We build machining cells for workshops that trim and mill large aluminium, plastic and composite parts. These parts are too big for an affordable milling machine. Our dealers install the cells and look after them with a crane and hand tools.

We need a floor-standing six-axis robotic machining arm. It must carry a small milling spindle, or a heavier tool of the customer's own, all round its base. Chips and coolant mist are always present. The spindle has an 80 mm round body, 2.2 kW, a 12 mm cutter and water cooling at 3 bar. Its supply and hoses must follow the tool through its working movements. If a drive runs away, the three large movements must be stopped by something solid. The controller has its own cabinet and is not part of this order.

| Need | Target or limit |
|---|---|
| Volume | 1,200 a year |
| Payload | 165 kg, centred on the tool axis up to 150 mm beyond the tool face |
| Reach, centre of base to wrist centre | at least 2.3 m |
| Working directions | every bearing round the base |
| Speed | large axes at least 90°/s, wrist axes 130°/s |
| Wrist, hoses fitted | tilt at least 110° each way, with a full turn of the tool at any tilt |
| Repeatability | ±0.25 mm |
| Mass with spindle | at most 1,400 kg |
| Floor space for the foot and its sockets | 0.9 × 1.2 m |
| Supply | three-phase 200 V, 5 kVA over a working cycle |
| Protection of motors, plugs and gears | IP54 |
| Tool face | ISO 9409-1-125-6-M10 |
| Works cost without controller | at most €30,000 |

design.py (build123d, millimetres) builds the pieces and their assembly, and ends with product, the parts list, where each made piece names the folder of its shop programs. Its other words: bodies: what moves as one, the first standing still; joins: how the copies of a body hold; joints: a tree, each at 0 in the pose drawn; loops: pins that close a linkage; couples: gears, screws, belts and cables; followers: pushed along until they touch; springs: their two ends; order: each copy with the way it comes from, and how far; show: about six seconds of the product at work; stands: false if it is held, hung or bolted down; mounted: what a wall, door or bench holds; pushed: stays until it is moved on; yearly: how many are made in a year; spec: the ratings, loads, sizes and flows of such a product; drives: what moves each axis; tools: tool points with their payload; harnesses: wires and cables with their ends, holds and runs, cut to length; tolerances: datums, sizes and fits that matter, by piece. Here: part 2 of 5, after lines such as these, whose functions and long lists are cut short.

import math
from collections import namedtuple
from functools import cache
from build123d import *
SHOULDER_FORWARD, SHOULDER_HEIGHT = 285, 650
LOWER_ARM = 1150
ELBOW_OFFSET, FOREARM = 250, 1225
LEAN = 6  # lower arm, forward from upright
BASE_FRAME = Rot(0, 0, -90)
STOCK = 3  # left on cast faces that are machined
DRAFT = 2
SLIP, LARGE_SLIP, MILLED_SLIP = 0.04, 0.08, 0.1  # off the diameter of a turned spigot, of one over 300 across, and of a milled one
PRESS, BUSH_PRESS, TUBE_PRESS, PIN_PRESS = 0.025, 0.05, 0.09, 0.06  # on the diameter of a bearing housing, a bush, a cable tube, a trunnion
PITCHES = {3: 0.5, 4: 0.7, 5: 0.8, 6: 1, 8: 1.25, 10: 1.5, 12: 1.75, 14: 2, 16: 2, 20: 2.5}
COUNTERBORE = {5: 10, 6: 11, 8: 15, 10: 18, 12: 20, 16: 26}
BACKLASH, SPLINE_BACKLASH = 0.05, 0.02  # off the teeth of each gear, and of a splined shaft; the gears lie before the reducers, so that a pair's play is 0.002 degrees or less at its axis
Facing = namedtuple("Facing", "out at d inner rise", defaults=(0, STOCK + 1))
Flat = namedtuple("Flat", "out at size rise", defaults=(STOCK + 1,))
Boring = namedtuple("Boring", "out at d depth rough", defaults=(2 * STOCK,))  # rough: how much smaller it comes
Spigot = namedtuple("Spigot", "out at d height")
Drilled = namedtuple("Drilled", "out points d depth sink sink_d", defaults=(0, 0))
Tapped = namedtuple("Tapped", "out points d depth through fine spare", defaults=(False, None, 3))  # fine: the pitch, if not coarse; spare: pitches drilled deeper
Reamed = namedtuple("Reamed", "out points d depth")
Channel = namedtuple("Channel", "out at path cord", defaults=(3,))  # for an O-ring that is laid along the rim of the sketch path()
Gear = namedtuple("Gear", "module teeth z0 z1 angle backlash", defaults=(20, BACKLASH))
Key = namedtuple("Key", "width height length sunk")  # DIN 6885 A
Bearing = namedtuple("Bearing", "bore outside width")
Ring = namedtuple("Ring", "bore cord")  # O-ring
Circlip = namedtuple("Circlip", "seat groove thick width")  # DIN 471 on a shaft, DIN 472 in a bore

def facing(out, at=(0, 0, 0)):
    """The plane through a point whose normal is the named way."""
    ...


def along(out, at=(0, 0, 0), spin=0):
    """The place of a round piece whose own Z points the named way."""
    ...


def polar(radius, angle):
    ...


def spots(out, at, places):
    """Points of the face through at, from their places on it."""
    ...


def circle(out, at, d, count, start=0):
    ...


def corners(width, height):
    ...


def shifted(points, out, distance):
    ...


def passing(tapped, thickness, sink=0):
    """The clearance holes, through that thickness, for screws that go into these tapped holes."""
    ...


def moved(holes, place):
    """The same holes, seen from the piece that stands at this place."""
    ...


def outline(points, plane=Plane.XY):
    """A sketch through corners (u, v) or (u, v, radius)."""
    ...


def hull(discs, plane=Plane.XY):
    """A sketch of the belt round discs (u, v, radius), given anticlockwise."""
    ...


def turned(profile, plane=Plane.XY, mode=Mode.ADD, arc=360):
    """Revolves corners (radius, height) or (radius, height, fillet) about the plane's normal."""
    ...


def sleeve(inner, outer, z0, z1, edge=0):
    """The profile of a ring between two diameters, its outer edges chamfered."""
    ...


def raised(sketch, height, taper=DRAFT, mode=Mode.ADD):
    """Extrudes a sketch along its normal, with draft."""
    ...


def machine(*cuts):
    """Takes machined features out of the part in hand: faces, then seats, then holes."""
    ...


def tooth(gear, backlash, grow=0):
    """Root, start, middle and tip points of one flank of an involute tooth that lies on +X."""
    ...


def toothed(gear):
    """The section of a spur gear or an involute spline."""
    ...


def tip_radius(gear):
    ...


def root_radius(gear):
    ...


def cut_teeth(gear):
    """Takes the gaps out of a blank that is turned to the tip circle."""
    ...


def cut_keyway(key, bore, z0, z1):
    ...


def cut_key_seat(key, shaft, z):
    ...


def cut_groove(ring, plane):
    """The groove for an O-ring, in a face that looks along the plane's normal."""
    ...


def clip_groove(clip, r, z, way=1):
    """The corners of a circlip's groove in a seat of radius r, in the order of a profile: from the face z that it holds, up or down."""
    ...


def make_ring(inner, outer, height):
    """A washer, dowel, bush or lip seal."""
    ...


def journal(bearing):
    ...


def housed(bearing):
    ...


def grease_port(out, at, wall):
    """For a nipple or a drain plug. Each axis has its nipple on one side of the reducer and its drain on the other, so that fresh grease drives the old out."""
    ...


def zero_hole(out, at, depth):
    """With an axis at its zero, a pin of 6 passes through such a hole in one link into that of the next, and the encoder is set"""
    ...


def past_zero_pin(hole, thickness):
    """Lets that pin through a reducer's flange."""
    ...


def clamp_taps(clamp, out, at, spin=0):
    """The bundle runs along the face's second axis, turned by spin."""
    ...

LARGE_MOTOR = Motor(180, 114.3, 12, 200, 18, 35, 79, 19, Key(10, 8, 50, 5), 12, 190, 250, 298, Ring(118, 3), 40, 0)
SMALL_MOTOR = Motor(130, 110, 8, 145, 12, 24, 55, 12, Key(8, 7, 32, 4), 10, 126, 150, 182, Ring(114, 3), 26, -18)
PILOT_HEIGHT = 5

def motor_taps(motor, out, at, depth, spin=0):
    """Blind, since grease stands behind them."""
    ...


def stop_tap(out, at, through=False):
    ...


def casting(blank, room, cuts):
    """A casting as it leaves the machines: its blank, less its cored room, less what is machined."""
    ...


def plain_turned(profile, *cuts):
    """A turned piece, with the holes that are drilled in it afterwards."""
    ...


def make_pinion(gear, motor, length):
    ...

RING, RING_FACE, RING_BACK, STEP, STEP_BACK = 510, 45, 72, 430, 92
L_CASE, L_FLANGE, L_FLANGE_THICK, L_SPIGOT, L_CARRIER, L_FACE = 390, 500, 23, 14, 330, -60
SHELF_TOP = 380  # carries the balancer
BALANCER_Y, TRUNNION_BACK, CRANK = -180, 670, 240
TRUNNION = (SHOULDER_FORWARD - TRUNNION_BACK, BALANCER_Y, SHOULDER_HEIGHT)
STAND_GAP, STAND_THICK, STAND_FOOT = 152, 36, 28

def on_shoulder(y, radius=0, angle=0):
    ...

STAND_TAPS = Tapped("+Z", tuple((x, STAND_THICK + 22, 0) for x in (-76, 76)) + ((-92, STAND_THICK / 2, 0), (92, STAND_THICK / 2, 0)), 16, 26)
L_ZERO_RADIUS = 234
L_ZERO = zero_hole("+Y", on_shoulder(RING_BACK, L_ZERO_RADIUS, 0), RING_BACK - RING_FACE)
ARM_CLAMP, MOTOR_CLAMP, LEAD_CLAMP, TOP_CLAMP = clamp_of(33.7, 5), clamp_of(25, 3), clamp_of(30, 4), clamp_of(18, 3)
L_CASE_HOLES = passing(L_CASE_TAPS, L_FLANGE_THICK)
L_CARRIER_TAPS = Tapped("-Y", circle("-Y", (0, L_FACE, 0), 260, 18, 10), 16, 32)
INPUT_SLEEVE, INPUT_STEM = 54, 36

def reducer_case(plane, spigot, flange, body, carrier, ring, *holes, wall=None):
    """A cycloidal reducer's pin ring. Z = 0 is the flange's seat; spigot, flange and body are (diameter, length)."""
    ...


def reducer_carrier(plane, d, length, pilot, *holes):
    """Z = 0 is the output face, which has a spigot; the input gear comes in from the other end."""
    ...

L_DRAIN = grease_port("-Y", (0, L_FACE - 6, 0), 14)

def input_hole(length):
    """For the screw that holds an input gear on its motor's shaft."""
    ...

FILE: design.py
@cache
def make_input_gear(length):
    """Sold with the reducer. Z = 0 is the motor's flange."""
    motor, mouth, end = LARGE_MOTOR, -LARGE_MOTOR.shoulder, -LARGE_MOTOR.reach - 1
    with BuildPart() as gear:
        turned([(0, -length), (INPUT_STEM / 2, -length), (INPUT_STEM / 2, end - 6), (INPUT_SLEEVE / 2, end - 6), (INPUT_SLEEVE / 2, mouth), (motor.shaft / 2 + 1, mouth), (motor.shaft / 2 + 0.01, mouth - 1), (motor.shaft / 2 + 0.01, end), (0, end)])
        cut_keyway(motor.key, motor.shaft, end, mouth)
        machine(input_hole(length))
    return gear.part


L_PILOT, U_PILOT, L_CASE_RING = 200, 110, Ring(405, 3)


@cache
def make_l_case():
    return reducer_case(facing("-Y", on_shoulder(RING_FACE)), (L_CASE, L_SPIGOT), (L_FLANGE, L_FLANGE_THICK), (L_CASE, RING_FACE - L_FACE - 5), L_CARRIER, L_CASE_RING, L_CASE_HOLES, past_zero_pin(L_ZERO, L_FLANGE_THICK))


@cache
def make_l_carrier():
    return reducer_carrier(facing("-Y", (0, L_FACE, 0)), L_CARRIER, RING_FACE + L_SPIGOT - L_FACE - 2, L_PILOT, L_CARRIER_TAPS, L_DRAIN)


# ---------------------------------------------------------------- lower arm and U axis
ARM_PARTING, ARM_WALL = -200, 11
# Sections along the arm: height, the two edges (as -x, so the front one comes first), outer face, inner face, corner radius
ARM_ROWS = [(0, -176, 176, -226, -100, 22), (190, -168, 170, -246, -100, 24), (380, -152, 146, -268, -104, 26), (570, -158, 128, -276, -122, 26), (740, -166, 116, -279, -146, 26),
            (880, -158, 112, -277, -150, 26), (1010, -126, 112, -270, -154, 26), (LOWER_ARM, -126, 126, -258, -158, 24)]
HUB, HUB_RIM, HUB_CUP, HUB_SEAT = 390, -246, 320, -112
TOP_HUB, U_SEAT, HEAD_FACE = 336, -150, -266
U_WELL, U_MOTOR_SEAT = 262, -204  # the motor stands in a well in the arm's head
U_CASE, U_FLANGE, U_FLANGE_THICK, U_SPIGOT, U_CARRIER, U_FACE = 284, 326, 22, 14, 240, -40
U_CASE_RING, U_FLOOR, U_ZERO_RADIUS = Ring(286, 2), -174, 130
U_MOTOR_AT = (0, U_MOTOR_SEAT, LOWER_ARM)
U_INPUT = U_FACE - U_MOTOR_SEAT - 10
U_STOP_RADIUS, U_STOP_ANGLE = 215, 155  # from the arm's top end, forward
UPPER_LUG = 6  # the face of the upper stop lug
LUG_THICK, LUG_RADIUS, CRANK_BUSH = 29, 36, Bearing(30, 38, 25)
WINDOW_AT, WINDOW = 770, 64
CORE_HOLES = (440, WINDOW_AT)  # in the outer face
ARM_CLAMPS = [((0, -272, 300), 0), ((0, -284, 600), 0), ((-80, -284, 840), 65)]  # the last is turned, and leads the conduits off behind the arm

ARM_HOLES = passing(L_CARRIER_TAPS, L_FACE - HUB_SEAT)
HUB_TAPS = Tapped("-Y", circle("-Y", (0, HUB_RIM, 0), 352, 6), 6, 12)
U_CASE_TAPS = Tapped("+Y", circle("+Y", (0, U_SEAT, LOWER_ARM), 306, 12, 15), 12, 22)
U_MOTOR_TAPS = motor_taps(LARGE_MOTOR, "-Y", U_MOTOR_AT, 20)
U_GREASE = grease_port("-Y", (110, U_MOTOR_SEAT, LOWER_ARM), U_FLOOR - U_MOTOR_SEAT + 1)
U_STOP_TAP = stop_tap("+Y", (polar(U_STOP_RADIUS, U_STOP_ANGLE)[1], U_SEAT, LOWER_ARM + polar(U_STOP_RADIUS, U_STOP_ANGLE)[0]))
ARM_HOIST_TAP = Tapped("-Y", ((50, HEAD_FACE, LOWER_ARM - 148),), 16, 26)  # for an eyebolt
LEAD_CLAMP_AT = (-166, HEAD_FACE, LOWER_ARM)  # holds the leads that go on to the elbow
LEAD_CLAMP_TAPS = clamp_taps(LEAD_CLAMP, "-Y", LEAD_CLAMP_AT)
ARM_CLAMP_TAPS = [clamp_taps(ARM_CLAMP, "-Y", at, spin)._replace(depth=28, through=True) for at, spin in ARM_CLAMPS]
CRANK_AT = (-CRANK, BALANCER_Y, 0)
ARM_CUTS = [
    Facing("+Y", (0, L_FACE, 0), HUB + 8, L_PILOT - 12), Boring("+Y", (0, L_FACE, 0), L_PILOT, 8),
    Facing("+Y", (0, U_SEAT, LOWER_ARM), TOP_HUB + 8, U_CASE - 12), Boring("+Y", (0, U_SEAT, LOWER_ARM), U_CASE, U_SPIGOT + 2), U_CASE_TAPS,
    Facing("+Y", (-CRANK, BALANCER_Y + LUG_THICK / 2, 0), 66), Boring("+Y", (-CRANK, BALANCER_Y + LUG_THICK / 2, 0), CRANK_BUSH.outside, LUG_THICK + 1),
    Facing("-Y", (-CRANK, BALANCER_Y - LUG_THICK / 2, 0), 66),
    Facing("-Y", (0, HUB_RIM, 0), HUB + 4, HUB_CUP - 6), HUB_TAPS, Facing("-Y", (0, HUB_SEAT, 0), 292, 228), ARM_HOLES,
    Flat("-Y", (-20, HEAD_FACE, LOWER_ARM - 4), (368, 336), 8), Facing("-Y", U_MOTOR_AT, U_WELL - 12, 100), Boring("-Y", U_MOTOR_AT, LARGE_MOTOR.pilot, PILOT_HEIGHT + 2), U_MOTOR_TAPS, U_GREASE, LEAD_CLAMP_TAPS, ARM_HOIST_TAP,
    Facing("+Y", U_STOP_TAP.points[0], 84), U_STOP_TAP, zero_hole("+Y", (0, UPPER_LUG, L_ZERO_RADIUS), 10),
    Drilled("-Y", ((0, HUB_SEAT + 20, 0),), 20, L_FACE - HUB_SEAT - 29), *ARM_CLAMP_TAPS]


def drafted_section(plane, low, high, near, far, middle, radius, draft=DRAFT):
    """A rounded box from low to high across the pull, and from near to far along it, that narrows both ways from the parting."""
    a, b = (math.tan(math.radians(draft)) * abs(end - middle) for end in (near, far))
    return outline([(middle, low), (far, low + b, radius), (far, high - b, radius), (middle, high), (near, high - a, radius), (near, low + a, radius)], plane)


def arm_section(z, back, front, outer, inner, radius, wall=0):
    return drafted_section(Plane((0, 0, z), (0, 1, 0), (0, 0, 1)), back + wall, front - wall, outer + wall, inner - wall, ARM_PARTING, radius - wall / 2)


def arm_side(y, out="+Y"):
    """A plane across the L axis, on which u is forward and v is up the arm."""
    return Plane((0, y, 0), (1, 0, 0), (0, -1, 0))


def pulled(sketch_at, y0, y1, taper=DRAFT, mode=Mode.ADD):
    """A drafted boss whose foot is at y0 and whose top is at y1."""
    face = sketch_at(arm_side(y0)).faces()[0]
    extrude(face if y1 < y0 else -face, abs(y1 - y0), taper=taper, mode=mode)


@cache
def arm_blank():
    face, rim = L_FACE + STOCK, HUB_RIM - STOCK
    seat, back = U_SEAT + STOCK, HEAD_FACE - STOCK
    with BuildPart() as arm:
        loft([arm_section(*row) for row in ARM_ROWS])
        turned([(0, rim), (HUB / 2 - 8, rim), (HUB / 2 + 1, ARM_PARTING), (HUB / 2 - 3, face), (0, face)], facing("+Y"))
        turned([(0, back), (TOP_HUB / 2 - 14, back), (TOP_HUB / 2 - 2, back + 24, 20), (TOP_HUB / 2 + 1, ARM_PARTING), (TOP_HUB / 2 - 1, seat), (0, seat)], facing("+Y", (0, 0, LOWER_ARM)))
        x, _, z = U_STOP_TAP.points[0]
        for end in (seat, ARM_PARTING - 20):
            pulled(lambda plane: hull([(x, z, 36), (x - 12, z + 84, 40)], plane), ARM_PARTING, end)
        for at, spin in ARM_CLAMPS:
            raised(outline([(*corner, 10) for corner in corners(90, 42)], Plane(along("-Y", at, spin)).offset(-26)), 26, 5)
        x, _, z = LEAD_CLAMP_AT
        for end in (back, ARM_PARTING + 16):
            pulled(lambda plane: outline([(x + u, z + v, 10) for u, v in corners(72, 42)], plane), ARM_PARTING, end)
        # The lug that the balancer pulls on
        lug = lambda plane: hull([(-CRANK, 0, LUG_RADIUS), (-150, 0, LUG_RADIUS + 6)], plane)
        pulled(lug, BALANCER_Y - LUG_THICK / 2 + 1, BALANCER_Y + LUG_THICK / 2 - 1, 0)
        turned(sleeve(0, 62, -LUG_THICK / 2 - 2, LUG_THICK / 2 + 2), facing("+Y", CRANK_AT))
        # The two stop lugs
        pulled(lambda plane: outline([(-72, 206, 12), (56, 206, 12), (56, 326, 12), (-72, 326, 12)], plane), -115, UPPER_LUG, 4)
        for end in (UPPER_LUG, ARM_PARTING - 30):
            pulled(lambda plane: outline([(-61, -194, 8), (-72, -275, 8), (-8, -275, 8), (18, -200, 8)], plane), ARM_PARTING, end, 1.2)
        for end in (face - 6, ARM_PARTING - 30):
            pulled(lambda plane: outline([(-62, -170), (-60, -214), (12, -214), (30, -170)], plane), ARM_PARTING, end, 1.2)
        for end in (-90, ARM_PARTING - 26):
            pulled(lambda plane: outline([(*polar(r, a), 8) for r, a in ((170, 254), (240, 257), (240, 268), (170, 271))], plane), ARM_PARTING, end, 1.5)
        turned([(0, face + 1), (L_PILOT / 2 - STOCK + 0.3, face + 1), (L_PILOT / 2 - STOCK - 0.3, L_FACE - 10), (0, L_FACE - 10)], facing("+Y"), Mode.SUBTRACT)
    return arm.part


@cache
def arm_room():
    ends = [(130, -170, 172, -240, -100, 24), *ARM_ROWS[2:-2], (962, -139, 112, -273, -152, 26)]
    with BuildPart() as room:
        loft([arm_section(*row, ARM_WALL) for row in ends])
        turned(sleeve(0, HUB - 20, HUB_RIM, L_FACE), facing("+Y"), Mode.SUBTRACT)
        turned([(0, 0), (34, 0), (34, -56, 14), (0, -56)], facing("+Y", U_STOP_TAP.points[0]), Mode.SUBTRACT)
        turned([(0, HUB_RIM - 40), (HUB_CUP / 2 - 1, HUB_RIM - 40), (HUB_CUP / 2 + 2, ARM_PARTING), (HUB_CUP / 2 - 4, HUB_SEAT - STOCK, 10), (110, HUB_SEAT - STOCK), (96, HUB_SEAT + 20, 10), (0, HUB_SEAT + 20)], facing("+Y"))
        for z in CORE_HOLES:
            turned([(0, ARM_PARTING), (WINDOW / 2 + 1, ARM_PARTING), (WINDOW / 2 - 4, -325), (0, -325)], facing("+Y", (0, 0, z)))
        turned([(0, ARM_PARTING), (WINDOW / 2 + 2, ARM_PARTING), (WINDOW / 2 - 2, -110), (0, -110)], facing("+Y", (0, 0, WINDOW_AT)))
        pulled(lambda plane: outline([(-52, 226, 10), (36, 226, 10), (36, 306, 10), (-52, 306, 10)], plane), -130, -12, 4)
        pulled(lambda plane: outline([(-84, 856, 14), (56, 856, 14), (56, 948, 12), (4, 948, 12)], plane), ARM_PARTING, -115)
        pilot = LARGE_MOTOR.pilot / 2 - STOCK
        turned([(0, U_SEAT + 40), (U_CASE / 2 - STOCK, U_SEAT + 40), (U_CASE / 2 - STOCK, U_SEAT - U_SPIGOT - 4), (134, U_SEAT - U_SPIGOT - 4), (133, U_FLOOR, 4), (pilot, U_FLOOR), (pilot, U_MOTOR_SEAT - STOCK),
                (U_WELL / 2, U_MOTOR_SEAT - STOCK, 5), (U_WELL / 2 + 1, HEAD_FACE - 35), (0, HEAD_FACE - 35)], facing("+Y", (0, 0, LOWER_ARM)))
        turned(sleeve(0, CRANK_BUSH.outside - 2 * STOCK, -30, 30), facing("+Y", CRANK_AT))
    return room.part


@cache
def make_lower_arm():
    return casting(arm_blank(), arm_room(), ARM_CUTS)


U_CASE_HOLES = passing(U_CASE_TAPS, U_FLANGE_THICK)
ELBOW_AXIS = (0, 0, -ELBOW_OFFSET)
ELBOW_WASHER = (17, 28, 2.5)  # ISO 7092, where M16 heads bear on aluminium
U_CARRIER_TAPS = Tapped("+Y", circle("+Y", (0, U_FACE, -ELBOW_OFFSET), 156, 12, 15), 16, 28)
U_DRAIN = grease_port("+Y", (0, U_FACE + 6, -ELBOW_OFFSET), 14)


@cache
def make_u_case():
    return reducer_case(facing("+Y", (0, U_SEAT, LOWER_ARM)), (U_CASE, U_SPIGOT), (U_FLANGE, U_FLANGE_THICK), (U_CASE - 6, U_FACE - U_SEAT - 5), U_CARRIER, U_CASE_RING, U_CASE_HOLES, zero_hole("+Y", (0, U_FACE - 5, LOWER_ARM - U_ZERO_RADIUS), 10))


@cache
def make_u_carrier():
    return reducer_carrier(facing("+Y", (0, U_FACE, -ELBOW_OFFSET)), U_CARRIER, U_FACE - U_SEAT + U_SPIGOT - 2, U_PILOT, U_CARRIER_TAPS, U_DRAIN)


SHEET = 3


@cache
def make_cover(sketch_of, holes, thickness=SHEET):
    """A flat cover on Z = 0."""
    with BuildPart() as cover:
        extrude(sketch_of(), thickness, dir=(0, 0, 1))
        machine(*holes)
    return cover.part


HUB_COVER = 372
HUB_COVER_PLACE = along("-Y", (0, HUB_RIM, 0))
HUB_COVER_HOLES = passing(HUB_TAPS, SHEET)


def hub_cover_outline():
    with BuildSketch() as sketch:
        Circle(HUB_COVER / 2)
    return sketch.sketch


def make_hub_cover():
    return make_cover(hub_cover_outline, (moved(HUB_COVER_HOLES, HUB_COVER_PLACE),))


# ---------------------------------------------------------------- spring balancer
DRUM, DRUM_BORE, DRUM_FRONT, DRUM_BACK, DRUM_FLANGE = 272, 248, 270, -300, 330
SPRING_SEAT, PISTON_FACE, PISTON_THICK = DRUM_FRONT - 24, -270, 20
ROD, ROD_THREAD, ROD_BUSH = 40, 27, Bearing(40, 48, 30)
TRUNNION_PIN, TRUNNION_BUSH, BOSS_FACE = 40, Bearing(40, 48, 30), STAND_GAP - 1
GUIDE, GUIDE_BORE, GUIDE_COLLAR, GUIDE_BACK, GUIDE_SEAT = 60, 44, 64, -20, DRUM_FRONT + 6  # a tube with a bush at each end leads the rod
# Together the springs give 66 N/mm: 8.3 kN with the arm upright, and 23.1 kN, or 5.5 kN m about L, at full lean. With the full payload, its centre 300 beyond the flange, they leave the L drive 4,750 N m at most.
Spring = namedtuple("Spring", "wire outer coils free")
SPRINGS = [Spring(24, 236, 8, 635), Spring(18, 176, 11.5, 655)]
SPRING_WIRE = "51CrV4, 1500 MPa"
CLEVIS_LENGTH, CLEVIS_SIDE, CLEVIS_SLOT, CLEVIS_DEPTH = 110, 55, 30, 54  # ISO 8140, M27 x 2
CLEVIS_CLIP, JAM_NUT, PISTON_NUT, JAM_ROOM = Circlip(CRANK_BUSH.bore, 28.6, 1.5, 3.5), (ROD_THREAD, 41, 13.5), (ROD_THREAD, 41, 27), 20
CRANK_POINT = Vector(on_shoulder(BALANCER_Y, CRANK, LEAN - 90))
PIN_DISTANCE = (CRANK_POINT - Vector(TRUNNION)).length
BALANCER_FRAME = BASE_FRAME * Location(Plane(TRUNNION, (0, 1, 0), CRANK_POINT - Vector(TRUNNION)))
ROD_SHOULDER = PIN_DISTANCE - CLEVIS_LENGTH - JAM_ROOM
ROD_LENGTH = TRUNNION_BACK - CRANK - CLEVIS_LENGTH - JAM_ROOM - PISTON_FACE
PISTON_AT = ROD_SHOULDER - ROD_LENGTH
SPRING_FITTED = SPRING_SEAT - PISTON_AT

DRUM_TAPS = Tapped("-Z", circle("-Z", (0, 0, DRUM_BACK), 300, 8, 22.5), 12, 25, True)
DRUM_CUTS = [
    Facing("-Z", (0, 0, DRUM_BACK), DRUM_FLANGE + 8, DRUM_BORE - 8), Boring("-Z", (0, 0, DRUM_BACK), DRUM_BORE + 6, 8), DRUM_TAPS,
    Facing("+Z", (0, 0, GUIDE_SEAT), 110), Boring("+Z", (0, 0, GUIDE_SEAT), GUIDE, GUIDE_SEAT - SPRING_SEAT + 1),
    *[cut for out, x in (("+X", BOSS_FACE), ("-X", -BOSS_FACE)) for cut in (Facing(out, (x, 0, 0), 104), Boring(out, (x, 0, 0), TRUNNION_PIN, 24, TRUNNION_PIN))]]


@cache
def drum_blank():
    r, back = DRUM / 2, DRUM_BACK - STOCK
    with BuildPart() as drum:
        turned([(0, back), (DRUM_FLANGE / 2, back), (DRUM_FLANGE / 2 - 1, DRUM_BACK + 22, 4), (r, DRUM_BACK + 24, 10), (r, DRUM_FRONT - 8, 26), (54, DRUM_FRONT - 3, 10), (50, GUIDE_SEAT + STOCK), (0, GUIDE_SEAT + STOCK)])
        for out in ("+X", "-X"):
            turned([(0, r - 20), (52, r - 20), (45, BOSS_FACE + STOCK), (0, BOSS_FACE + STOCK)], facing(out))
    return drum.part


@cache
def drum_room():
    r, hole = DRUM_BORE / 2, GUIDE / 2 - STOCK
    with BuildPart() as room:
        turned([(0, DRUM_BACK - 70), (r, DRUM_BACK - 70), (r, SPRING_SEAT, 5), (hole, SPRING_SEAT), (hole, DRUM_FRONT + 50), (0, DRUM_FRONT + 50)])
    return room.part


@cache
def make_balancer_drum():
    return casting(drum_blank(), drum_room(), DRUM_CUTS)


LID_THICK, LID_BOSS = 16, 58
# A ram through this hole closes the springs while the lid is screwed on. From then on the lid holds them, and a jack screw in it sets the rod to take the clevis pin in or out.
JACK_TAP = Tapped("+Z", ((0, 0, LID_BOSS),), 24, LID_BOSS - 29, True, 1.5)
JACK_PLUG = (JACK_TAP.d, 12, 12)
LID_HOLES = passing(DRUM_TAPS, LID_THICK)
LID_PLACE = along("-Z", (0, 0, DRUM_BACK))
LID_SPIGOT = Spigot("-Z", (0, 0, 0), DRUM_BORE + 6 - 2 * SLIP, 6)
LID_SEAT = Facing("+Z", (0, 0, LID_THICK), DRUM_FLANGE + 8, 272)
LID_CUTS = [Facing("-Z", (0, 0, -LID_SPIGOT.height), DRUM_FLANGE), Facing("-Z", (0, 0, 0), DRUM_FLANGE + 8, DRUM_BORE + 6), LID_SPIGOT, LID_SEAT, moved(LID_HOLES, LID_PLACE), JACK_TAP]


@cache
def lid_blank():
    r, end = DRUM_BORE / 2 + 3 + STOCK, -LID_SPIGOT.height - STOCK
    with BuildPart() as lid:
        turned([(0, end), (r, end), (r + 0.3, -STOCK), (DRUM_FLANGE / 2, -STOCK), (DRUM_FLANGE / 2 - 1, LID_THICK + 2, 3), (r - 4, LID_THICK + 2, 10), (54, 42, 30), (26, 42, 5), (24, LID_BOSS, 3), (0, LID_BOSS)])
    return lid.part


@cache
def lid_room():
    return plain_turned([(0, -35), (113, -35), (115, -STOCK), (112, 4, 10), (50, 30, 20), (0, 30)])


@cache
def make_balancer_lid():
    return casting(lid_blank(), lid_room(), LID_CUTS)


def threaded_end(d, pitch, length):
    """A thread with its relief, from the shoulder at 0 to the tip."""
    root = d / 2 - 0.8 * pitch
    return [(root, 0), (root, 2 * pitch), (d / 2, 2 * pitch), (d / 2, length - pitch), (d / 2 - pitch, length), (0, length)]


ROD_TIP, ROD_TAIL = 54, 52
BALANCER_ROD = [*[(r, -z) for r, z in threaded_end(ROD_THREAD, 2, ROD_TAIL - PISTON_THICK + 2)[::-1]], (ROD_THREAD / 2, 0)]
BALANCER_ROD = [*[(r, z - PISTON_THICK + 2) for r, z in BALANCER_ROD], (ROD_THREAD / 2, 0), (ROD / 2 - 1, 0), (ROD / 2, 1), (ROD / 2, ROD_LENGTH - 2), (ROD / 2 - 2, ROD_LENGTH),
                *[(r, z + ROD_LENGTH) for r, z in threaded_end(ROD_THREAD, 2, ROD_TIP)]]
PISTON = [(ROD_THREAD / 2 + 0.05, -PISTON_THICK), (60, -PISTON_THICK), (119, -12), (119, -1), (118, 0), (93, 0), (93, 7), (92, 8), (89, 8), (89, 0), (ROD_THREAD / 2 + 0.05, 0)]
ROD_FLATS = [Flat(out, (0, y, ROD_LENGTH + 8), (60, 40), 6) for out, y in (("+Y", 18), ("-Y", -18))]
GUIDE_FRONT, GUIDE_FIT, GUIDE_STEM = GUIDE_SEAT + 6, (GUIDE + TUBE_PRESS) / 2, GUIDE / 2 - 0.5
GUIDE_BUSHES = (GUIDE_BACK, GUIDE_FRONT - ROD_BUSH.width)
ROD_GUIDE = [(ROD_BUSH.outside / 2 + 0.5, GUIDE_BACK), (GUIDE_STEM - 1, GUIDE_BACK), (GUIDE_STEM, GUIDE_BACK + 1), (GUIDE_STEM, SPRING_SEAT - 3), (GUIDE_FIT, SPRING_SEAT), (GUIDE_FIT, GUIDE_SEAT), (GUIDE_COLLAR / 2, GUIDE_SEAT), (GUIDE_COLLAR / 2, GUIDE_FRONT),
             (ROD_BUSH.outside / 2 + 0.5, GUIDE_FRONT), (ROD_BUSH.outside / 2, GUIDE_FRONT - 0.5), (ROD_BUSH.outside / 2, GUIDE_BUSHES[1]), (GUIDE_BORE / 2, GUIDE_BUSHES[1]),
             (GUIDE_BORE / 2, GUIDE_BACK + ROD_BUSH.width), (ROD_BUSH.outside / 2, GUIDE_BACK + ROD_BUSH.width), (ROD_BUSH.outside / 2, GUIDE_BACK + 0.5)]
TRUNNION_COLLAR = STAND_THICK - TRUNNION_BUSH.width  # lies in the stand's bore, behind the bush
TRUNNION_PROFILE = sleeve(0, TRUNNION_PIN + PIN_PRESS, -23, 0, 1)[:3] + [
    (TRUNNION_PIN / 2 + PIN_PRESS / 2, 0), (23, 0), (23, TRUNNION_COLLAR), (TRUNNION_PIN / 2 - 0.02, TRUNNION_COLLAR), (TRUNNION_PIN / 2 - 0.02, STAND_THICK + 1), (TRUNNION_PIN / 2 - 2, STAND_THICK + 3), (0, STAND_THICK + 3)]


@cache
def make_balancer_rod():
    return plain_turned(BALANCER_ROD, *ROD_FLATS)


@cache
def make_rod_guide():
    return plain_turned(ROD_GUIDE)


@cache
def make_balancer_piston():
    return plain_turned(PISTON)


@cache
def make_trunnion():
    return plain_turned(TRUNNION_PROFILE)


@cache
def make_spring(spring):
    return plain_turned(sleeve(spring.outer - 2 * spring.wire, spring.outer, 0, SPRING_FITTED))


def make_outer_spring():
    return make_spring(SPRINGS[0])


def make_inner_spring():
    return make_spring(SPRINGS[1])


@cache
def make_clevis():
    """Z = 0 is the pin's axis."""
    with BuildPart() as clevis:
        with BuildSketch(Plane.YZ):
            with Locations((0, (38 - CLEVIS_LENGTH + 24) / 2)):
                RectangleRounded(CLEVIS_SIDE, CLEVIS_LENGTH + 38 - 24, 18)
        extrude(amount=CLEVIS_SIDE / 2, both=True)
        turned(sleeve(0, 48, -CLEVIS_LENGTH, -70, 1))
        Box(CLEVIS_SLOT, 2 * CLEVIS_SIDE, 2 * CLEVIS_DEPTH, mode=Mode.SUBTRACT)
        turned(sleeve(0, CRANK_BUSH.bore, -CLEVIS_SIDE, CLEVIS_SIDE), facing("+X"), Mode.SUBTRACT)
        turned(sleeve(0, ROD_THREAD, -CLEVIS_LENGTH, -CLEVIS_DEPTH), mode=Mode.SUBTRACT)
    return clevis.part


# The stands go onto the trunnions first and are screwed down last, so that their bushes line up.
STAND_AXIS = (0, 0, SHOULDER_HEIGHT - SHELF_TOP)
STAND_HOLES = passing(STAND_TAPS, STAND_FOOT)
STAND_CUTS = [Flat("-Z", (0, 37, 0), (228, 90), 6), *[Facing("+Z", point, 28, 0, 8) for point in STAND_HOLES.points], STAND_HOLES,
              Facing("-Y", STAND_AXIS, 100), Facing("+Y", (0, STAND_THICK, STAND_AXIS[2]), 100), Boring("+Y", (0, STAND_THICK, STAND_AXIS[2]), TRUNNION_BUSH.outside, STAND_THICK + 1, 8)]
STAND_BACK = 2


@cache
def stand_blank():
    height, hole = STAND_AXIS[2], TRUNNION_BUSH.outside / 2 - STOCK
    with BuildPart() as stand:
        pulled(lambda plane: outline([(-109, -4.5), (109, -4.5), (109, STAND_FOOT + 4, 6), (-109, STAND_FOOT + 4, 6)], plane), STAND_BACK, 76, 1.5)
        pulled(lambda plane: outline([(-66, STAND_FOOT), (66, STAND_FOOT), (34, height), (-34, height)], plane), STAND_BACK, 28)
        turned([(0, -STOCK), (45, -STOCK), (45.5, STAND_BACK), (44, STAND_THICK + STOCK), (0, STAND_THICK + STOCK)], facing("+Y", STAND_AXIS))
        turned([(0, -STOCK), (hole - 0.5, -STOCK), (hole - 1, STAND_BACK), (hole, STAND_THICK + STOCK), (0, STAND_THICK + STOCK)], facing("+Y", STAND_AXIS), Mode.SUBTRACT)
    return stand.part


@cache
def make_balancer_stand():
    return casting(stand_blank(), None, STAND_CUTS)


# ---------------------------------------------------------------- elbow casing and R axis; X runs along the forearm
PLATE_BACK, CASING_BACK, GEAR_FLOOR, R_SEAT, CASING_FRONT = 10, 30, 94, 124, 198
CASING_HALF, ELBOW_HUB, ELBOW_SIDE, ELBOW_RIM, ELBOW_SEAT = 138, 214, 116, -110, -16
R_CASE, R_FLANGE, R_FLANGE_BACK, R_FACE, R_CARRIER, R_PILOT, R_NOSE = 244, 300, 201, 218, 200, 150, 250
WRIST_MODULE, WRIST_CENTRES = 2.5, 95
T_WHEEL, B_WHEEL, R_WHEEL = Gear(WRIST_MODULE, 42, 34, 50), Gear(WRIST_MODULE, 48, 54, 70), Gear(WRIST_MODULE, 56, 74, 90)
WRIST_MOTOR_ANGLES = {"R": 135, "B": 45, "T": 315}  # from the robot's left, upward
WRIST_WHEELS = {"R": R_WHEEL, "B": B_WHEEL, "T": T_WHEEL}
PINION_BACK = PLATE_BACK + SMALL_MOTOR.shoulder


def wrist_motor_at(axis, x=PLATE_BACK):
    return x, *polar(WRIST_CENTRES, WRIST_MOTOR_ANGLES[axis])


def pinion_end(axis):
    return max(WRIST_WHEELS[axis].z1 + 1, PLATE_BACK + SMALL_MOTOR.reach + 1)


def wrist_pinion(axis):
    """The gear, motor and length of that axis's pinion."""
    wheel, end = WRIST_WHEELS[axis], pinion_end(axis)
    return Gear(WRIST_MODULE, round(2 * WRIST_CENTRES / WRIST_MODULE) - wheel.teeth, end - wheel.z1 - 1, end - wheel.z0 + 1), SMALL_MOTOR, end - PINION_BACK


def make_r_pinion():
    return make_pinion(*wrist_pinion("R"))


def make_b_pinion():
    return make_pinion(*wrist_pinion("B"))


def make_t_pinion():
    return make_pinion(*wrist_pinion("T"))


PLATE_CORNERS = [(CASING_HALF, CASING_HALF, 20), (-CASING_HALF, CASING_HALF, 20), (-CASING_HALF, -84, 20), (-4, -84, 6), (-4, -CASING_HALF, 20), (CASING_HALF, -CASING_HALF, 20)]
MOTOR_PLATE_TAPS = Tapped("-X", tuple((CASING_BACK, y, z) for y, z in ((0, 126), (126, 0), (-126, 0), (-126, -66), (103, 128), (-103, 128), (103, -128), (32, -128))), 8, 16)
MOTOR_PLATE_DOWELS = Reamed("-X", ((CASING_BACK, -122, -34), (CASING_BACK, 126, 36)), 8, 12)
R_CARRIER_TAPS = Tapped("+X", circle("+X", (R_SEAT, 0, 0), 176, 12), 10, 23, spare=1.6)
ELBOW_HOLES = passing(U_CARRIER_TAPS, ELBOW_SEAT - U_FACE)
ELBOW_COVER_TAPS = Tapped("+Y", spots("+Y", (0, ELBOW_SIDE, -ELBOW_OFFSET), [polar(101, angle) for angle in (30, 90, 150, 210, 330)]), 6, 12)
REGULATOR_AT = (112, CASING_HALF + 8, -96)
REGULATOR_TAPS = Tapped("+Y", spots("+Y", REGULATOR_AT, [(-34, 0), (34, 0)]), 6, 12)
TOP_PAD, GEAR_CHAMBER = 160, 76
GUIDE_PAD = (160, -CASING_HALF - 10, 44)
GUIDE_PAD_TAPS = Tapped("-Y", circle("-Y", GUIDE_PAD, 60, 2, 90), 6, 14)
RIBS = ((168, CASING_FRONT - 2, TOP_PAD), (126, 150, TOP_PAD + 4))
RIB_TAPS = [Tapped("+Z", spots("+Z", ((x0 + x1) / 2, 0, top), [(0, -60), (0, 60)]), 10, 18, spare=1.6) for x0, x1, top in RIBS]
SIDE_BOSS_TAPS = Tapped("+Y", ((128, CASING_HALF + 8, 60), (164, CASING_HALF + 8, 60)), 8, 12, spare=1.6)
TOP_CLAMP_AT = (76, 0, 146)  # holds the wrist motors' leads
TOP_CLAMP_TAPS = clamp_taps(TOP_CLAMP, "+Z", TOP_CLAMP_AT)
R_ZERO = (0, 137)
ELBOW_CUTS = [
    Flat("-X", (CASING_BACK, 0, 27), (2 * CASING_HALF + 8, 230)), Flat("-X", (CASING_BACK, 67, -104), (150, 71)), MOTOR_PLATE_TAPS, MOTOR_PLATE_DOWELS,
    Facing("+X", (CASING_FRONT, 0, 0), 312, R_CASE), Facing("+X", (R_SEAT, 0, 0), R_CARRIER + 8, R_PILOT - 12), Boring("+X", (R_SEAT, 0, 0), R_PILOT, R_SEAT - GEAR_FLOOR + 1), R_CARRIER_TAPS,
    Facing("-Y", (0, U_FACE, -ELBOW_OFFSET), U_CARRIER + 8, U_PILOT - 12), Boring("-Y", (0, U_FACE, -ELBOW_OFFSET), U_PILOT, ELBOW_SEAT - U_FACE + 1),
    Facing("+Y", (0, ELBOW_SEAT, -ELBOW_OFFSET), 185, U_PILOT - 12), ELBOW_HOLES,
    Facing("+Y", (0, ELBOW_SIDE, -ELBOW_OFFSET), ELBOW_HUB + 4, 170), ELBOW_COVER_TAPS,
    Flat("+Y", REGULATOR_AT, (92, 36)), REGULATOR_TAPS, SIDE_BOSS_TAPS, Flat("-Y", GUIDE_PAD, (44, 88)), GUIDE_PAD_TAPS, *RIB_TAPS, TOP_CLAMP_TAPS,
    zero_hole("+X", (CASING_FRONT, *R_ZERO), 10), zero_hole("+Y", (0, ELBOW_SEAT - 6, -ELBOW_OFFSET - U_ZERO_RADIUS), ELBOW_SEAT - U_FACE - 2)]


def casing_section(x, half, low, high, radius):
    return drafted_section(facing("+X", (x, 0, 0)), low, high, -half, half, 0, radius)


@cache
def elbow_blank():
    hub, u_plane = ELBOW_HUB / 2, facing("+Y", ELBOW_AXIS)
    with BuildPart() as casing:
        loft([casing_section(*row) for row in ((CASING_BACK + 14, CASING_HALF - 2, -138, 140, 30), (95, CASING_HALF - 2, -140, 141, 48), (150, CASING_HALF + 1, -143, 144, 92), (CASING_FRONT + STOCK, CASING_HALF + 4, -146, 146, 128))])
        raised(outline(PLATE_CORNERS, facing("+X", (CASING_BACK - STOCK, 0, 0))), 22, 0)
        # Two ribs across the top, on which users mount their gear
        for x0, x1, top in RIBS:
            loft([drafted_section(facing("+X", (x, 0, 0)), 90, top, -80, 80, 0, 8) for x in (x0, x1)])
        # Two bosses on the near side, for the same use
        for at in SIDE_BOSS_TAPS.points:
            turned([(0, -24), (14, -24), (11, 0, 2), (0, 0)], facing("+Y", at))
        turned([(0, ELBOW_RIM), (157, ELBOW_RIM), (159, U_FACE + 2, 10), (hub + 2.5, U_FACE + 24, 12), (hub, ELBOW_SIDE + STOCK), (0, ELBOW_SIDE + STOCK)], u_plane)
        x, _, top = TOP_CLAMP_AT
        loft([drafted_section(facing("+X", (x + u, 0, 0)), 120, top, -18, 18, 0, 3, 0) for u in (-27, 27)])
        cheek = lambda plane: hull([(20, -ELBOW_OFFSET - 5, hub - 22), (168, -112, 24), (90, -115, 20)], plane)
        pulled(cheek, 0, ELBOW_SIDE - 8)
        pulled(cheek, 0, ELBOW_RIM + 8)
        pulled(lambda plane: outline([(140, -199), (CASING_FRONT - 1, -156, 4), (CASING_FRONT - 1, -112, 4), (140, -112)], plane), -56, ELBOW_RIM + 6, 0)  # the stop lug
        pulled(lambda plane: outline([(REGULATOR_AT[0] + u, REGULATOR_AT[2] + v, 8) for u, v in corners(88, 32)], plane), 90, REGULATOR_AT[1] + STOCK)
        pulled(lambda plane: outline([(GUIDE_PAD[0] + u, GUIDE_PAD[2] + v, 8) for u, v in corners(38, 82)], plane), -100, GUIDE_PAD[1] - STOCK)
    return casing.part


def chamber_outline(grow=0, plane=Plane.XY):
    """The room for the three wheels, their pinions and the grease port."""
    with BuildSketch(plane) as chamber:
        Circle(GEAR_CHAMBER + grow)
        with Locations(*[wrist_motor_at(axis)[1:] for axis in WRIST_WHEELS]):
            Circle(48 + grow)
        with Locations((-60, -36)):
            Circle(36 + grow)
        fillet([corner for corner in chamber.vertices() if abs(Vector(corner).length - GEAR_CHAMBER - grow) < 0.01 and abs(corner.Y) > 1], 6)
    return chamber.sketch

@cache
def elbow_room():
    with BuildPart() as room:
        raised(chamber_outline(0, facing("+X", (CASING_BACK - 30, 0, 0))), GEAR_FLOOR - CASING_BACK + 30, 0)
        turned([(0, CASING_BACK + 24), (28, CASING_BACK + 24, 8), (28, GEAR_FLOOR - 2, 8), (0, GEAR_FLOOR - 2)], facing("+X", (0, -12, -84)))
        turned([(0, GEAR_FLOOR - 1), (19.5, GEAR_FLOOR - 1), (19, GEAR_FLOOR + 2), (12, GEAR_FLOOR + 2), (11, GEAR_FLOOR + 14, 3), (0, GEAR_FLOOR + 14)], facing("+X", wrist_motor_at("R", 0)))
        turned([(0, GEAR_FLOOR - 1), (R_PILOT / 2 - STOCK, GEAR_FLOOR - 1), (R_PILOT / 2 - STOCK, R_SEAT + STOCK), (R_CARRIER / 2 + 4, R_SEAT + STOCK), (R_CASE / 2 + 4, R_SEAT + STOCK + 0.5, 4), (R_CASE / 2 + 5, CASING_FRONT + 40), (0, CASING_FRONT + 40)], facing("+X"))
        pulled(lambda plane: hull([(20, -ELBOW_OFFSET - 5, 70), (138, -160, 12), (70, -160, 12)], plane), ELBOW_SEAT + STOCK, ELBOW_SIDE - 24, 0)
        turned([(0, ELBOW_RIM - 50), (170, ELBOW_RIM - 50), (170, ELBOW_RIM), (U_CASE / 2 + 3, ELBOW_RIM), (U_CASE / 2 + 1, U_FACE - STOCK, 2), (U_PILOT / 2 - STOCK, U_FACE - STOCK), (U_PILOT / 2 - STOCK, ELBOW_SEAT + STOCK), (93, ELBOW_SEAT + STOCK), (94, ELBOW_SIDE + 40), (0, ELBOW_SIDE + 40)], facing("+Y", ELBOW_AXIS))
    return room.part


@cache
def make_elbow_casing():
    return casting(elbow_blank(), elbow_room(), ELBOW_CUTS)


ELBOW_COVER_PLACE = along("+Y", (0, ELBOW_SIDE, -ELBOW_OFFSET))
ELBOW_COVER_HOLES = passing(ELBOW_COVER_TAPS, SHEET)
TIE_MOUNT_AT, TIE_MOUNT_PITCH = (-50, ELBOW_SIDE + SHEET, -ELBOW_OFFSET), 28  # for the band round the leads that hang down this side
TIE_MOUNT_TAPS = Tapped("+Y", circle("+Y", TIE_MOUNT_AT, TIE_MOUNT_PITCH, 2), 4, SHEET, True)
ELBOW_COVER_CUTS = tuple(moved(cut, ELBOW_COVER_PLACE) for cut in (ELBOW_COVER_HOLES, TIE_MOUNT_TAPS))


def elbow_cover_outline():
    with BuildSketch() as sketch:
        Circle(ELBOW_HUB / 2)
    return sketch.sketch


def make_elbow_cover():
    return make_cover(elbow_cover_outline, ELBOW_COVER_CUTS)


PLATE_THICK, MOTOR_OPENING = CASING_BACK - PLATE_BACK, 92
MOTOR_PLATE_HOLES = passing(MOTOR_PLATE_TAPS, PLATE_THICK, 9)
WRIST_MOTOR_TAPS = [motor_taps(SMALL_MOTOR, "-X", wrist_motor_at(axis), 15) for axis in WRIST_WHEELS]
# The U axis's pin meets a lug on the casing's cheek at one end of the range, and this post, end on, at the other
POST, POST_LENGTH, POST_STUD = 32, 96, 13
POST_TAP = Tapped("-X", ((PLATE_BACK, -101, -66),), 12, 15, spare=1.6)
STOP_POST = [*[(r, -z) for r, z in threaded_end(POST_TAP.d, PITCHES[POST_TAP.d], POST_STUD)[::-1]], (POST / 2, 0), (POST / 2, POST_LENGTH - 2), (POST / 2 - 2, POST_LENGTH), (0, POST_LENGTH)]
POST_FLATS = [Flat(out, (0, y, POST_LENGTH / 2), (50, 22), 4) for out, y in (("+Y", 13.5), ("-Y", -13.5))]
R_GREASE = grease_port("-X", (PLATE_BACK, -52, -28), PLATE_THICK)
# A bearing in the plate backs the T gear shaft, and through it the B gear shaft; both bear forward on the R centre gear.
TAIL_BEARING, END_FLOAT = Bearing(12, 28, 8), 0.3
TAIL_BEARING_AT = CASING_BACK - TAIL_BEARING.width
TAIL_RELIEF = Facing("+X", (TAIL_BEARING_AT - 1.5, 0, 0), 22, 0, 1.5)


def plate_seal_outline():
    return chamber_outline(4)


PLATE_CHANNEL = Channel("+X", (CASING_BACK, 0, 0), plate_seal_outline)
MOTOR_PLATE_CUTS = [*[cut for axis in WRIST_WHEELS for cut in (Boring("-X", wrist_motor_at(axis), SMALL_MOTOR.pilot, PILOT_HEIGHT + 1, 24), Boring("-X", wrist_motor_at(axis, PLATE_BACK + PILOT_HEIGHT + 1), MOTOR_OPENING, PLATE_THICK - PILOT_HEIGHT - 0.5))],
                    *WRIST_MOTOR_TAPS, POST_TAP, MOTOR_PLATE_HOLES, R_GREASE, MOTOR_PLATE_DOWELS._replace(points=shifted(MOTOR_PLATE_DOWELS.points, "-X", PLATE_THICK), depth=PLATE_THICK, d=8.02),
                    Boring("+X", (CASING_BACK, 0, 0), TAIL_BEARING.outside + 0.02, TAIL_BEARING.width + END_FLOAT, TAIL_BEARING.outside + 1), PLATE_CHANNEL]


@cache
def make_motor_plate():
    with BuildPart() as plate:
        raised(outline(PLATE_CORNERS, facing("+X", (PLATE_BACK, 0, 0))), PLATE_THICK, 0)
        machine(*MOTOR_PLATE_CUTS, TAIL_RELIEF)
    return plate.part


@cache
def make_stop_post():
    return plain_turned(STOP_POST, *POST_FLATS)


FOREARM_TAPS = Tapped("+X", circle("+X", (R_FACE, 0, 0), 274, 16, 11.25), 10, R_FACE - R_FLANGE_BACK, True)
R_CARRIER_HOLES = passing(R_CARRIER_TAPS, R_FACE - 2 - R_SEAT, 12)
R_DRAIN = grease_port("-Y", ((R_FLANGE_BACK + R_FACE) / 2, -R_FLANGE / 2, 0), (R_FLANGE - R_CARRIER) / 2 + 1)
B_BEARING, T_BEARING = Bearing(40, 62, 12), Bearing(20, 37, 9)
R_HOLLOW, R_GEAR_TUBE, R_CASE_RING, R_CARRIER_RING = 46, 74, Ring(254, 3), Ring(154, 3)


@cache
def make_r_case():
    with BuildPart() as case:
        turned([(R_CARRIER / 2 + 0.1, R_SEAT + 8), (R_CASE / 2, R_SEAT + 8, 2), (R_CASE / 2, R_FLANGE_BACK), (R_FLANGE / 2, R_FLANGE_BACK, 1.5), (R_FLANGE / 2, R_FACE), (R_NOSE / 2 - SLIP / 2, R_FACE), (R_NOSE / 2 - SLIP / 2, R_FACE + 3), (R_NOSE / 2 - 1, R_FACE + 4), (R_GEAR_TUBE / 2 + 0.05, R_FACE + 4), (R_GEAR_TUBE / 2 + 0.05, R_FACE - 1), (R_CARRIER / 2 + 0.1, R_FACE - 1)], facing("+X"))
        machine(FOREARM_TAPS, Drilled("+X", shifted(R_CARRIER_HOLES.points, "+X", 6), COUNTERBORE[10], 5), R_DRAIN, past_zero_pin(FOREARM_ZERO, R_FACE - R_FLANGE_BACK))
        cut_groove(R_CASE_RING, facing("+X", (R_FACE, 0, 0)))
    return case.part


@cache
def make_r_carrier():
    r, bore = R_PILOT / 2 - SLIP / 2, R_GEAR_TUBE / 2 + 0.05
    with BuildPart() as carrier:
        turned([(bore, R_SEAT - 6), (r - 1, R_SEAT - 6), (r, R_SEAT - 5), (r, R_SEAT), (R_CARRIER / 2, R_SEAT), (R_CARRIER / 2, R_FACE - 2), (bore, R_FACE - 2)], facing("+X"))
        machine(R_CARRIER_HOLES)
        cut_groove(R_CARRIER_RING, facing("-X", (R_SEAT, 0, 0)))
    return carrier.part


B_REAR_BEARING = R_WHEEL.z0 + 2


@cache
def make_r_centre_gear():
    with BuildPart() as gear:
        extrude(toothed(R_WHEEL), R_WHEEL.z1 - R_WHEEL.z0, dir=(0, 0, 1))
        turned(sleeve(0, R_GEAR_TUBE, R_WHEEL.z1, R_FACE + 4))
        seat = B_REAR_BEARING + 2 * B_BEARING.width
        turned([(0, R_WHEEL.z0), (housed(B_BEARING), R_WHEEL.z0), (housed(B_BEARING), seat), (28, seat), (28, seat + 4), (R_HOLLOW / 2, seat + 4), (R_HOLLOW / 2, R_FACE + 4), (0, R_FACE + 4)], mode=Mode.SUBTRACT)
    return gear.part


# ---------------------------------------------------------------- drive shafts in the forearm
B_SPLINE, T_SPLINE = Gear(1.5, 22, 0, 26, 25, SPLINE_BACKLASH), Gear(1, 16, 0, 22, 25, SPLINE_BACKLASH)
B_TUBE, T_TUBE, B_HOLLOW = (40, 30), (22, 14), 24
RUN_OUT, CHIP_ROOM = 14, 4.15  # for the hob, and for the broach


def spline_at(spline, z):
    return spline._replace(z0=z, z1=z + spline.z1)


def spline_end(spline):
    """The neck in which the hob runs out, and the splined end beyond it."""
    neck, tip = root_radius(spline) - 0.2, tip_radius(spline)
    return [(neck, spline.z0 - RUN_OUT), (neck, spline.z0), (tip, spline.z0), (tip, spline.z1 - 1), (tip - 1, spline.z1)]


B_REAR_SPLINE = spline_at(B_SPLINE, B_REAR_BEARING + 2 * B_BEARING.width + RUN_OUT + 2)
T_REAR_SPLINE = spline_at(T_SPLINE, B_WHEEL.z0 + 2 * T_BEARING.width + RUN_OUT + 2)
T_BEARING_END = B_WHEEL.z0 + 2 * T_BEARING.width
B_GEAR_SHAFT = [(T_BEARING.outside / 2 + 0.5, B_WHEEL.z0), (tip_radius(B_WHEEL), B_WHEEL.z0), (tip_radius(B_WHEEL), B_WHEEL.z1), (23.4, B_WHEEL.z1), (23.4, B_REAR_BEARING), (journal(B_BEARING), B_REAR_BEARING),
                (journal(B_BEARING), B_REAR_SPLINE.z0 - RUN_OUT - 1), (journal(B_BEARING) - 1, B_REAR_SPLINE.z0 - RUN_OUT), *spline_end(B_REAR_SPLINE),
                (B_HOLLOW / 2, B_REAR_SPLINE.z1), (B_HOLLOW / 2, T_BEARING_END + 1), (16, T_BEARING_END + 1), (16, T_BEARING_END), (housed(T_BEARING), T_BEARING_END), (housed(T_BEARING), B_WHEEL.z0 + 0.5)]
T_GEAR_SHAFT = [(0, TAIL_BEARING_AT), (journal(TAIL_BEARING) - 0.5, TAIL_BEARING_AT), (journal(TAIL_BEARING), TAIL_BEARING_AT + 0.5), (journal(TAIL_BEARING), CASING_BACK), (8, CASING_BACK), (8, T_WHEEL.z0),
                (tip_radius(T_WHEEL), T_WHEEL.z0), (tip_radius(T_WHEEL), T_WHEEL.z1), (12.5, T_WHEEL.z1), (12.5, B_WHEEL.z0), (journal(T_BEARING), B_WHEEL.z0),
                (journal(T_BEARING), T_REAR_SPLINE.z0 - RUN_OUT - 1), (journal(T_BEARING) - 1, T_REAR_SPLINE.z0 - RUN_OUT), *spline_end(T_REAR_SPLINE), (0, T_REAR_SPLINE.z1)]


def gear_shaft(profile, gears, seats=()):
    with BuildPart() as shaft:
        turned(profile)
        for gear in gears:
            cut_teeth(gear)
        for seat in seats:
            cut_key_seat(*seat)
    return shaft.part


@cache
def make_b_gear_shaft():
    return gear_shaft(B_GEAR_SHAFT, (B_WHEEL, B_REAR_SPLINE))


@cache
def make_t_gear_shaft():
    return gear_shaft(T_GEAR_SHAFT, (T_WHEEL, T_REAR_SPLINE))


def socket_depth(spline):
    return spline.z1 - 3


def spline_socket(spline):
    """The corners of the broached section that takes this spline."""
    step = 360 / spline.teeth
    flank = tooth(spline, -0.01, 0.15)[1:]
    return [polar(r, k * step + side * half) for k in range(spline.teeth) for side, points in ((-1, flank), (1, flank[::-1])) for r, half in points]


def drive_tube_profile(tube, spline, length):
    """Each end has a cone that leads the spline in, and a groove behind its socket in which the broach's chips break off."""
    bore, relief, depth = tube[1] / 2, tip_radius(spline) + 0.5, socket_depth(spline)
    end = [(relief, 0), (bore, relief - bore), (bore, depth), (relief, depth), (relief, depth + CHIP_ROOM), (bore, depth + CHIP_ROOM)]
    return [(tube[0] / 2, 0), (tube[0] / 2, length), *[(r, length - z) for r, z in end], *end[::-1]]


@cache
def make_drive_tube(tube, spline, length):
    with BuildPart() as shaft:
        turned(drive_tube_profile(tube, spline, length))
        for z in (0, length - socket_depth(spline)):
            raised(outline(spline_socket(spline), Plane.XY.offset(z)), socket_depth(spline), 0, Mode.SUBTRACT)
    return shaft.part


# ---------------------------------------------------------------- forearm
FOREARM_TUBE, FOREARM_WALL, FOREARM_FLANGE, FOREARM_MOUTH = 176, 9, 20, 208
WRIST_JOINT, WRIST_PILOT = 254, 136  # back from the wrist's centre
FOREARM_END = FOREARM - WRIST_JOINT
FOREARM_HOLES = passing(FOREARM_TAPS, FOREARM_FLANGE)
FOREARM_SEAT = Facing("+X", (R_FACE + FOREARM_FLANGE, 0, 0), R_FLANGE + 8, 251, 6)  # for the washers
FOREARM_ZERO = zero_hole("+X", (R_FACE + FOREARM_FLANGE, *R_ZERO), FOREARM_FLANGE)
WRIST_TAPS = Tapped("+X", circle("+X", (FOREARM_END, 0, 0), 174, 12, 15), 12, 26, spare=1.6)
WRIST_DOWEL = Reamed("+X", ((FOREARM_END, -87, 0),), 8, 12)
CONDUIT_CLAMP_AT, CONDUIT_CLAMP_SPIN = (790, -15, 99), -45  # parts the length of conduit that follows R from the length that follows B and T
CONDUIT_CLAMP_TAPS = clamp_taps(ARM_CLAMP, "+Z", CONDUIT_CLAMP_AT, CONDUIT_CLAMP_SPIN)
FOREARM_CUTS = [Facing("-X", (R_FACE, 0, 0), R_FLANGE + 8, R_NOSE - 12), Boring("-X", (R_FACE, 0, 0), R_NOSE, 5),
                Facing("+X", (FOREARM_END, 0, 0), FOREARM_MOUTH + 8, WRIST_PILOT - 12), Boring("+X", (FOREARM_END, 0, 0), WRIST_PILOT, 8), FOREARM_SEAT, WRIST_TAPS, WRIST_DOWEL, FOREARM_HOLES, FOREARM_ZERO, CONDUIT_CLAMP_TAPS]


@cache
def forearm_blank():
    r, back, front = FOREARM_TUBE / 2, R_FACE - STOCK, FOREARM_END + STOCK
    with BuildPart() as forearm:
        turned([(0, back), (R_FLANGE / 2, back), (R_FLANGE / 2, R_FACE + FOREARM_FLANGE + 2, 3), (121, R_FACE + FOREARM_FLANGE + 2, 8), (r - 3, 320, 120), (r + 2, 430, 400), (r, 800, 200), (FOREARM_MOUTH / 2, 895, 100), (FOREARM_MOUTH / 2, front), (0, front)], facing("+X"))
        # A pad for a clamp, and a row of bosses
        raised(outline([(*corner, 8) for corner in corners(30, 44)], Plane((352, 0, r - 16))), 20, 12)
        for y in (-36, 0, 36):
            turned([(0, r - 16), (10, r - 16), (8, r + 5 - abs(y) / 6, 3), (0, r + 5 - abs(y) / 6)], Plane((440, y, 0)))
        raised(outline([(*corner, 7) for corner in corners(ARM_CLAMP.width + 6, 36)], Plane(along("+Z", CONDUIT_CLAMP_AT, CONDUIT_CLAMP_SPIN)).offset(-36)), 36, 4)
    return forearm.part


@cache
def forearm_room():
    r, mouth = FOREARM_TUBE / 2 - FOREARM_WALL, WRIST_PILOT / 2 - STOCK
    with BuildPart() as room:
        turned([(0, R_FACE - 70), (R_NOSE / 2 - STOCK, R_FACE - 70), (R_NOSE / 2 - STOCK, R_FACE + 11, 3), (110, R_FACE + 11), (r - 4, 318, 120), (r + 2, 430, 400), (r, 800, 200), (r + 12, 885, 40), (mouth, 936, 10), (mouth, FOREARM_END + 70), (0, FOREARM_END + 70)], facing("+X"))
    return room.part


@cache
def make_forearm():
    return casting(forearm_blank(), forearm_room(), FOREARM_CUTS)


# ---------------------------------------------------------------- wrist
B_MITRE, T_MITRE = Gear(3, 24, 28, 49), Gear(2.5, 18, 17, 34)  # bought in lapped pairs; z0 and z1 from the cones' apex
# Each mitre gear lies between two packs of shims. Leaves of 0.1 go from one pack to the other until the pair has its backlash, and T then loses 0.03 degrees in all.
SHIM = 1
B_SHIM, T_SHIM = (35.1, 45, SHIM), (18.1, 25, SHIM)  # DIN 988
B_MITRE_BORE, T_MITRE_BORE = 35, 18
B_MITRE_CLIP, T_MITRE_CLIP = Circlip(B_MITRE_BORE, 33, 1.5, 3.9), Circlip(T_MITRE_BORE, 17, 1.2, 2.4)
B_KEY, T_KEY = Key(6, 6, 18, 3.5), Key(6, 6, 14, 3.5)
TAPER_BEARING, CHEEK_BEARING, IDLER_BEARING = Bearing(20, 42, 15), Bearing(55, 80, 13), Bearing(17, 35, 10)
HOUSING, HOUSING_FRONT, HOUSING_SEAT, HOUSING_BACK, HOUSING_RIM = 55, 37, 72, 76, 80
CHEEK_SEAL, HOLDER_SEAL, SHAFT_SEAL = Bearing(60, 80, 7), Bearing(38, 58, 7), Bearing(T_MITRE_BORE, 26, 4)  # lip seals: between the cheek and its housing, round the B pinion shaft, and inside it
HOUSING_RING, HOUSING_RING_AT, DOG_AT, DOG_FLOOR = Ring(52, 2), 53, 47, 25.5  # a set screw's dog point holds each cross shaft's housing by a groove
HOLDER_FRONT, HOLDER_PILOT, HOLDER_SEAT, HOLDER_THICK = 56, 78, 190, 10
HOLDER_CLIP, IDLER_PIN_CLIP, IDLER_GEAR_CLIP = Circlip(B_BEARING.outside, 65, 2, 5.5), Circlip(IDLER_BEARING.bore, 16.2, 1, 2.3), Circlip(IDLER_BEARING.outside, 37, 1.5, 3.4)
WRIST_RING, NOSE_RING, B_CASE_RING, CAP_RING, T_CASE_RING = Ring(146, 3), Ring(62, 2), Ring(192, 2), Ring(187, 2), Ring(132, 2)
WRIST_FLANGE, WRIST_FLANGE_THICK = 200, 20
B_SEAT, B_CARRIER, B_PILOT, B_CASE, B_FLANGE, B_FLANGE_THICK, B_BACK = -50, 160, 100, 190, 222, 14, -126
LEFT_CHEEK, LEFT_INNER, LEFT_OUTER, CAP_BACK = 244, -62, -86, -142
RIGHT_INNER, GEAR_POCKET, RIGHT_OUTER, COVER_OUTER = 60, HOUSING_RIM, 104, 130
CROSS_GEAR, IDLER_GEAR = Gear(2, 24, 84, 100), Gear(2, 45, 84, 100)
IDLER_X = CROSS_GEAR.module * (CROSS_GEAR.teeth + IDLER_GEAR.teeth) / 2
CROSS_X = 2 * IDLER_X
BRIDGE, T_SEAT, T_CASE, T_PILOT, T_CARRIER, T_FRONT, T_FACE = 102, 190, 164, 130, 120, 227, 232
NOSE = 98


@cache
def make_mitre_gear(gear, bore, hub, face, key):
    """Z runs from the apex toward the hub, and a tooth lies on +X."""
    pitch = gear.module * gear.teeth / 2
    cone, lean = pitch * math.sqrt(2), math.sqrt(0.5)
    flank = [polar(*point) for point in tooth(Gear(gear.module, gear.teeth / lean, 0, 0), gear.backlash)]
    flank = [(flank[0][0] - 0.6, flank[0][1]), *flank[1:]]
    section = [(u - cone, v) for u, v in flank] + [(u - cone, -v) for u, v in flank[::-1]]
    toe, root = 1 - face / cone, 1.25 * gear.module * lean
    with BuildPart() as one:
        loft([outline([(u * k, v * k) for u, v in section], Plane((pitch * k, 0, pitch * k), (lean, 0, -lean), (lean, 0, lean))) for k in (1, toe)], ruled=True)
    with BuildPart() as mitre:
        turned([(bore / 2, gear.z0 + 1), ((pitch - root) * toe - 1.2, gear.z0 + 1), ((pitch - root) * toe + 0.1, (pitch + root) * toe - 0.3),
                (pitch - root + 0.2, pitch + root + 0.2), (pitch - root - 2, pitch + root + 2.4), (hub / 2, pitch + root + 2.4), (hub / 2, gear.z1), (bore / 2 + 0.5, gear.z1), (bore / 2, gear.z1 - 0.5)])
        add([Rot(0, 0, 360 * k / gear.teeth) * one.part for k in range(gear.teeth)])
        cut_keyway(key, bore, gear.z0 - 1, gear.z1)
    return mitre.part


def make_b_mitre():
    return make_mitre_gear(B_MITRE, B_MITRE_BORE, 52, 14, B_KEY)


def make_t_mitre():
    return make_mitre_gear(T_MITRE, T_MITRE_BORE, 32, 10, T_KEY)


def mitre_front(mitre):
    """The face of the front shims, which the circlip holds."""
    return mitre.z0 + 1 - SHIM


def mitre_back(mitre):
    """The shaft's shoulder, behind the rear shims."""
    return mitre.z1 + SHIM


def shims(line, mitre, size):
    return [line * Pos(0, 0, z) * make_ring(*size) for z in (mitre.z1, mitre_front(mitre))]


def mitre_seat(mitre, clip):
    """A shaft's end with the circlip's groove, and the gear's seat up to its shoulder. The light press only centres the gear: the key turns it, and shoulder and circlip hold it."""
    r, end = clip.seat / 2 + 0.01, mitre_front(mitre) - 2.5 * clip.thick
    return [(r - 0.5, end), (r, end + 0.5), *clip_groove(clip, r, mitre_front(mitre), -1), (r, mitre_back(mitre))]


B_MITRE_SEAT, T_MITRE_SEAT = mitre_seat(B_MITRE, B_MITRE_CLIP), mitre_seat(T_MITRE, T_MITRE_CLIP)
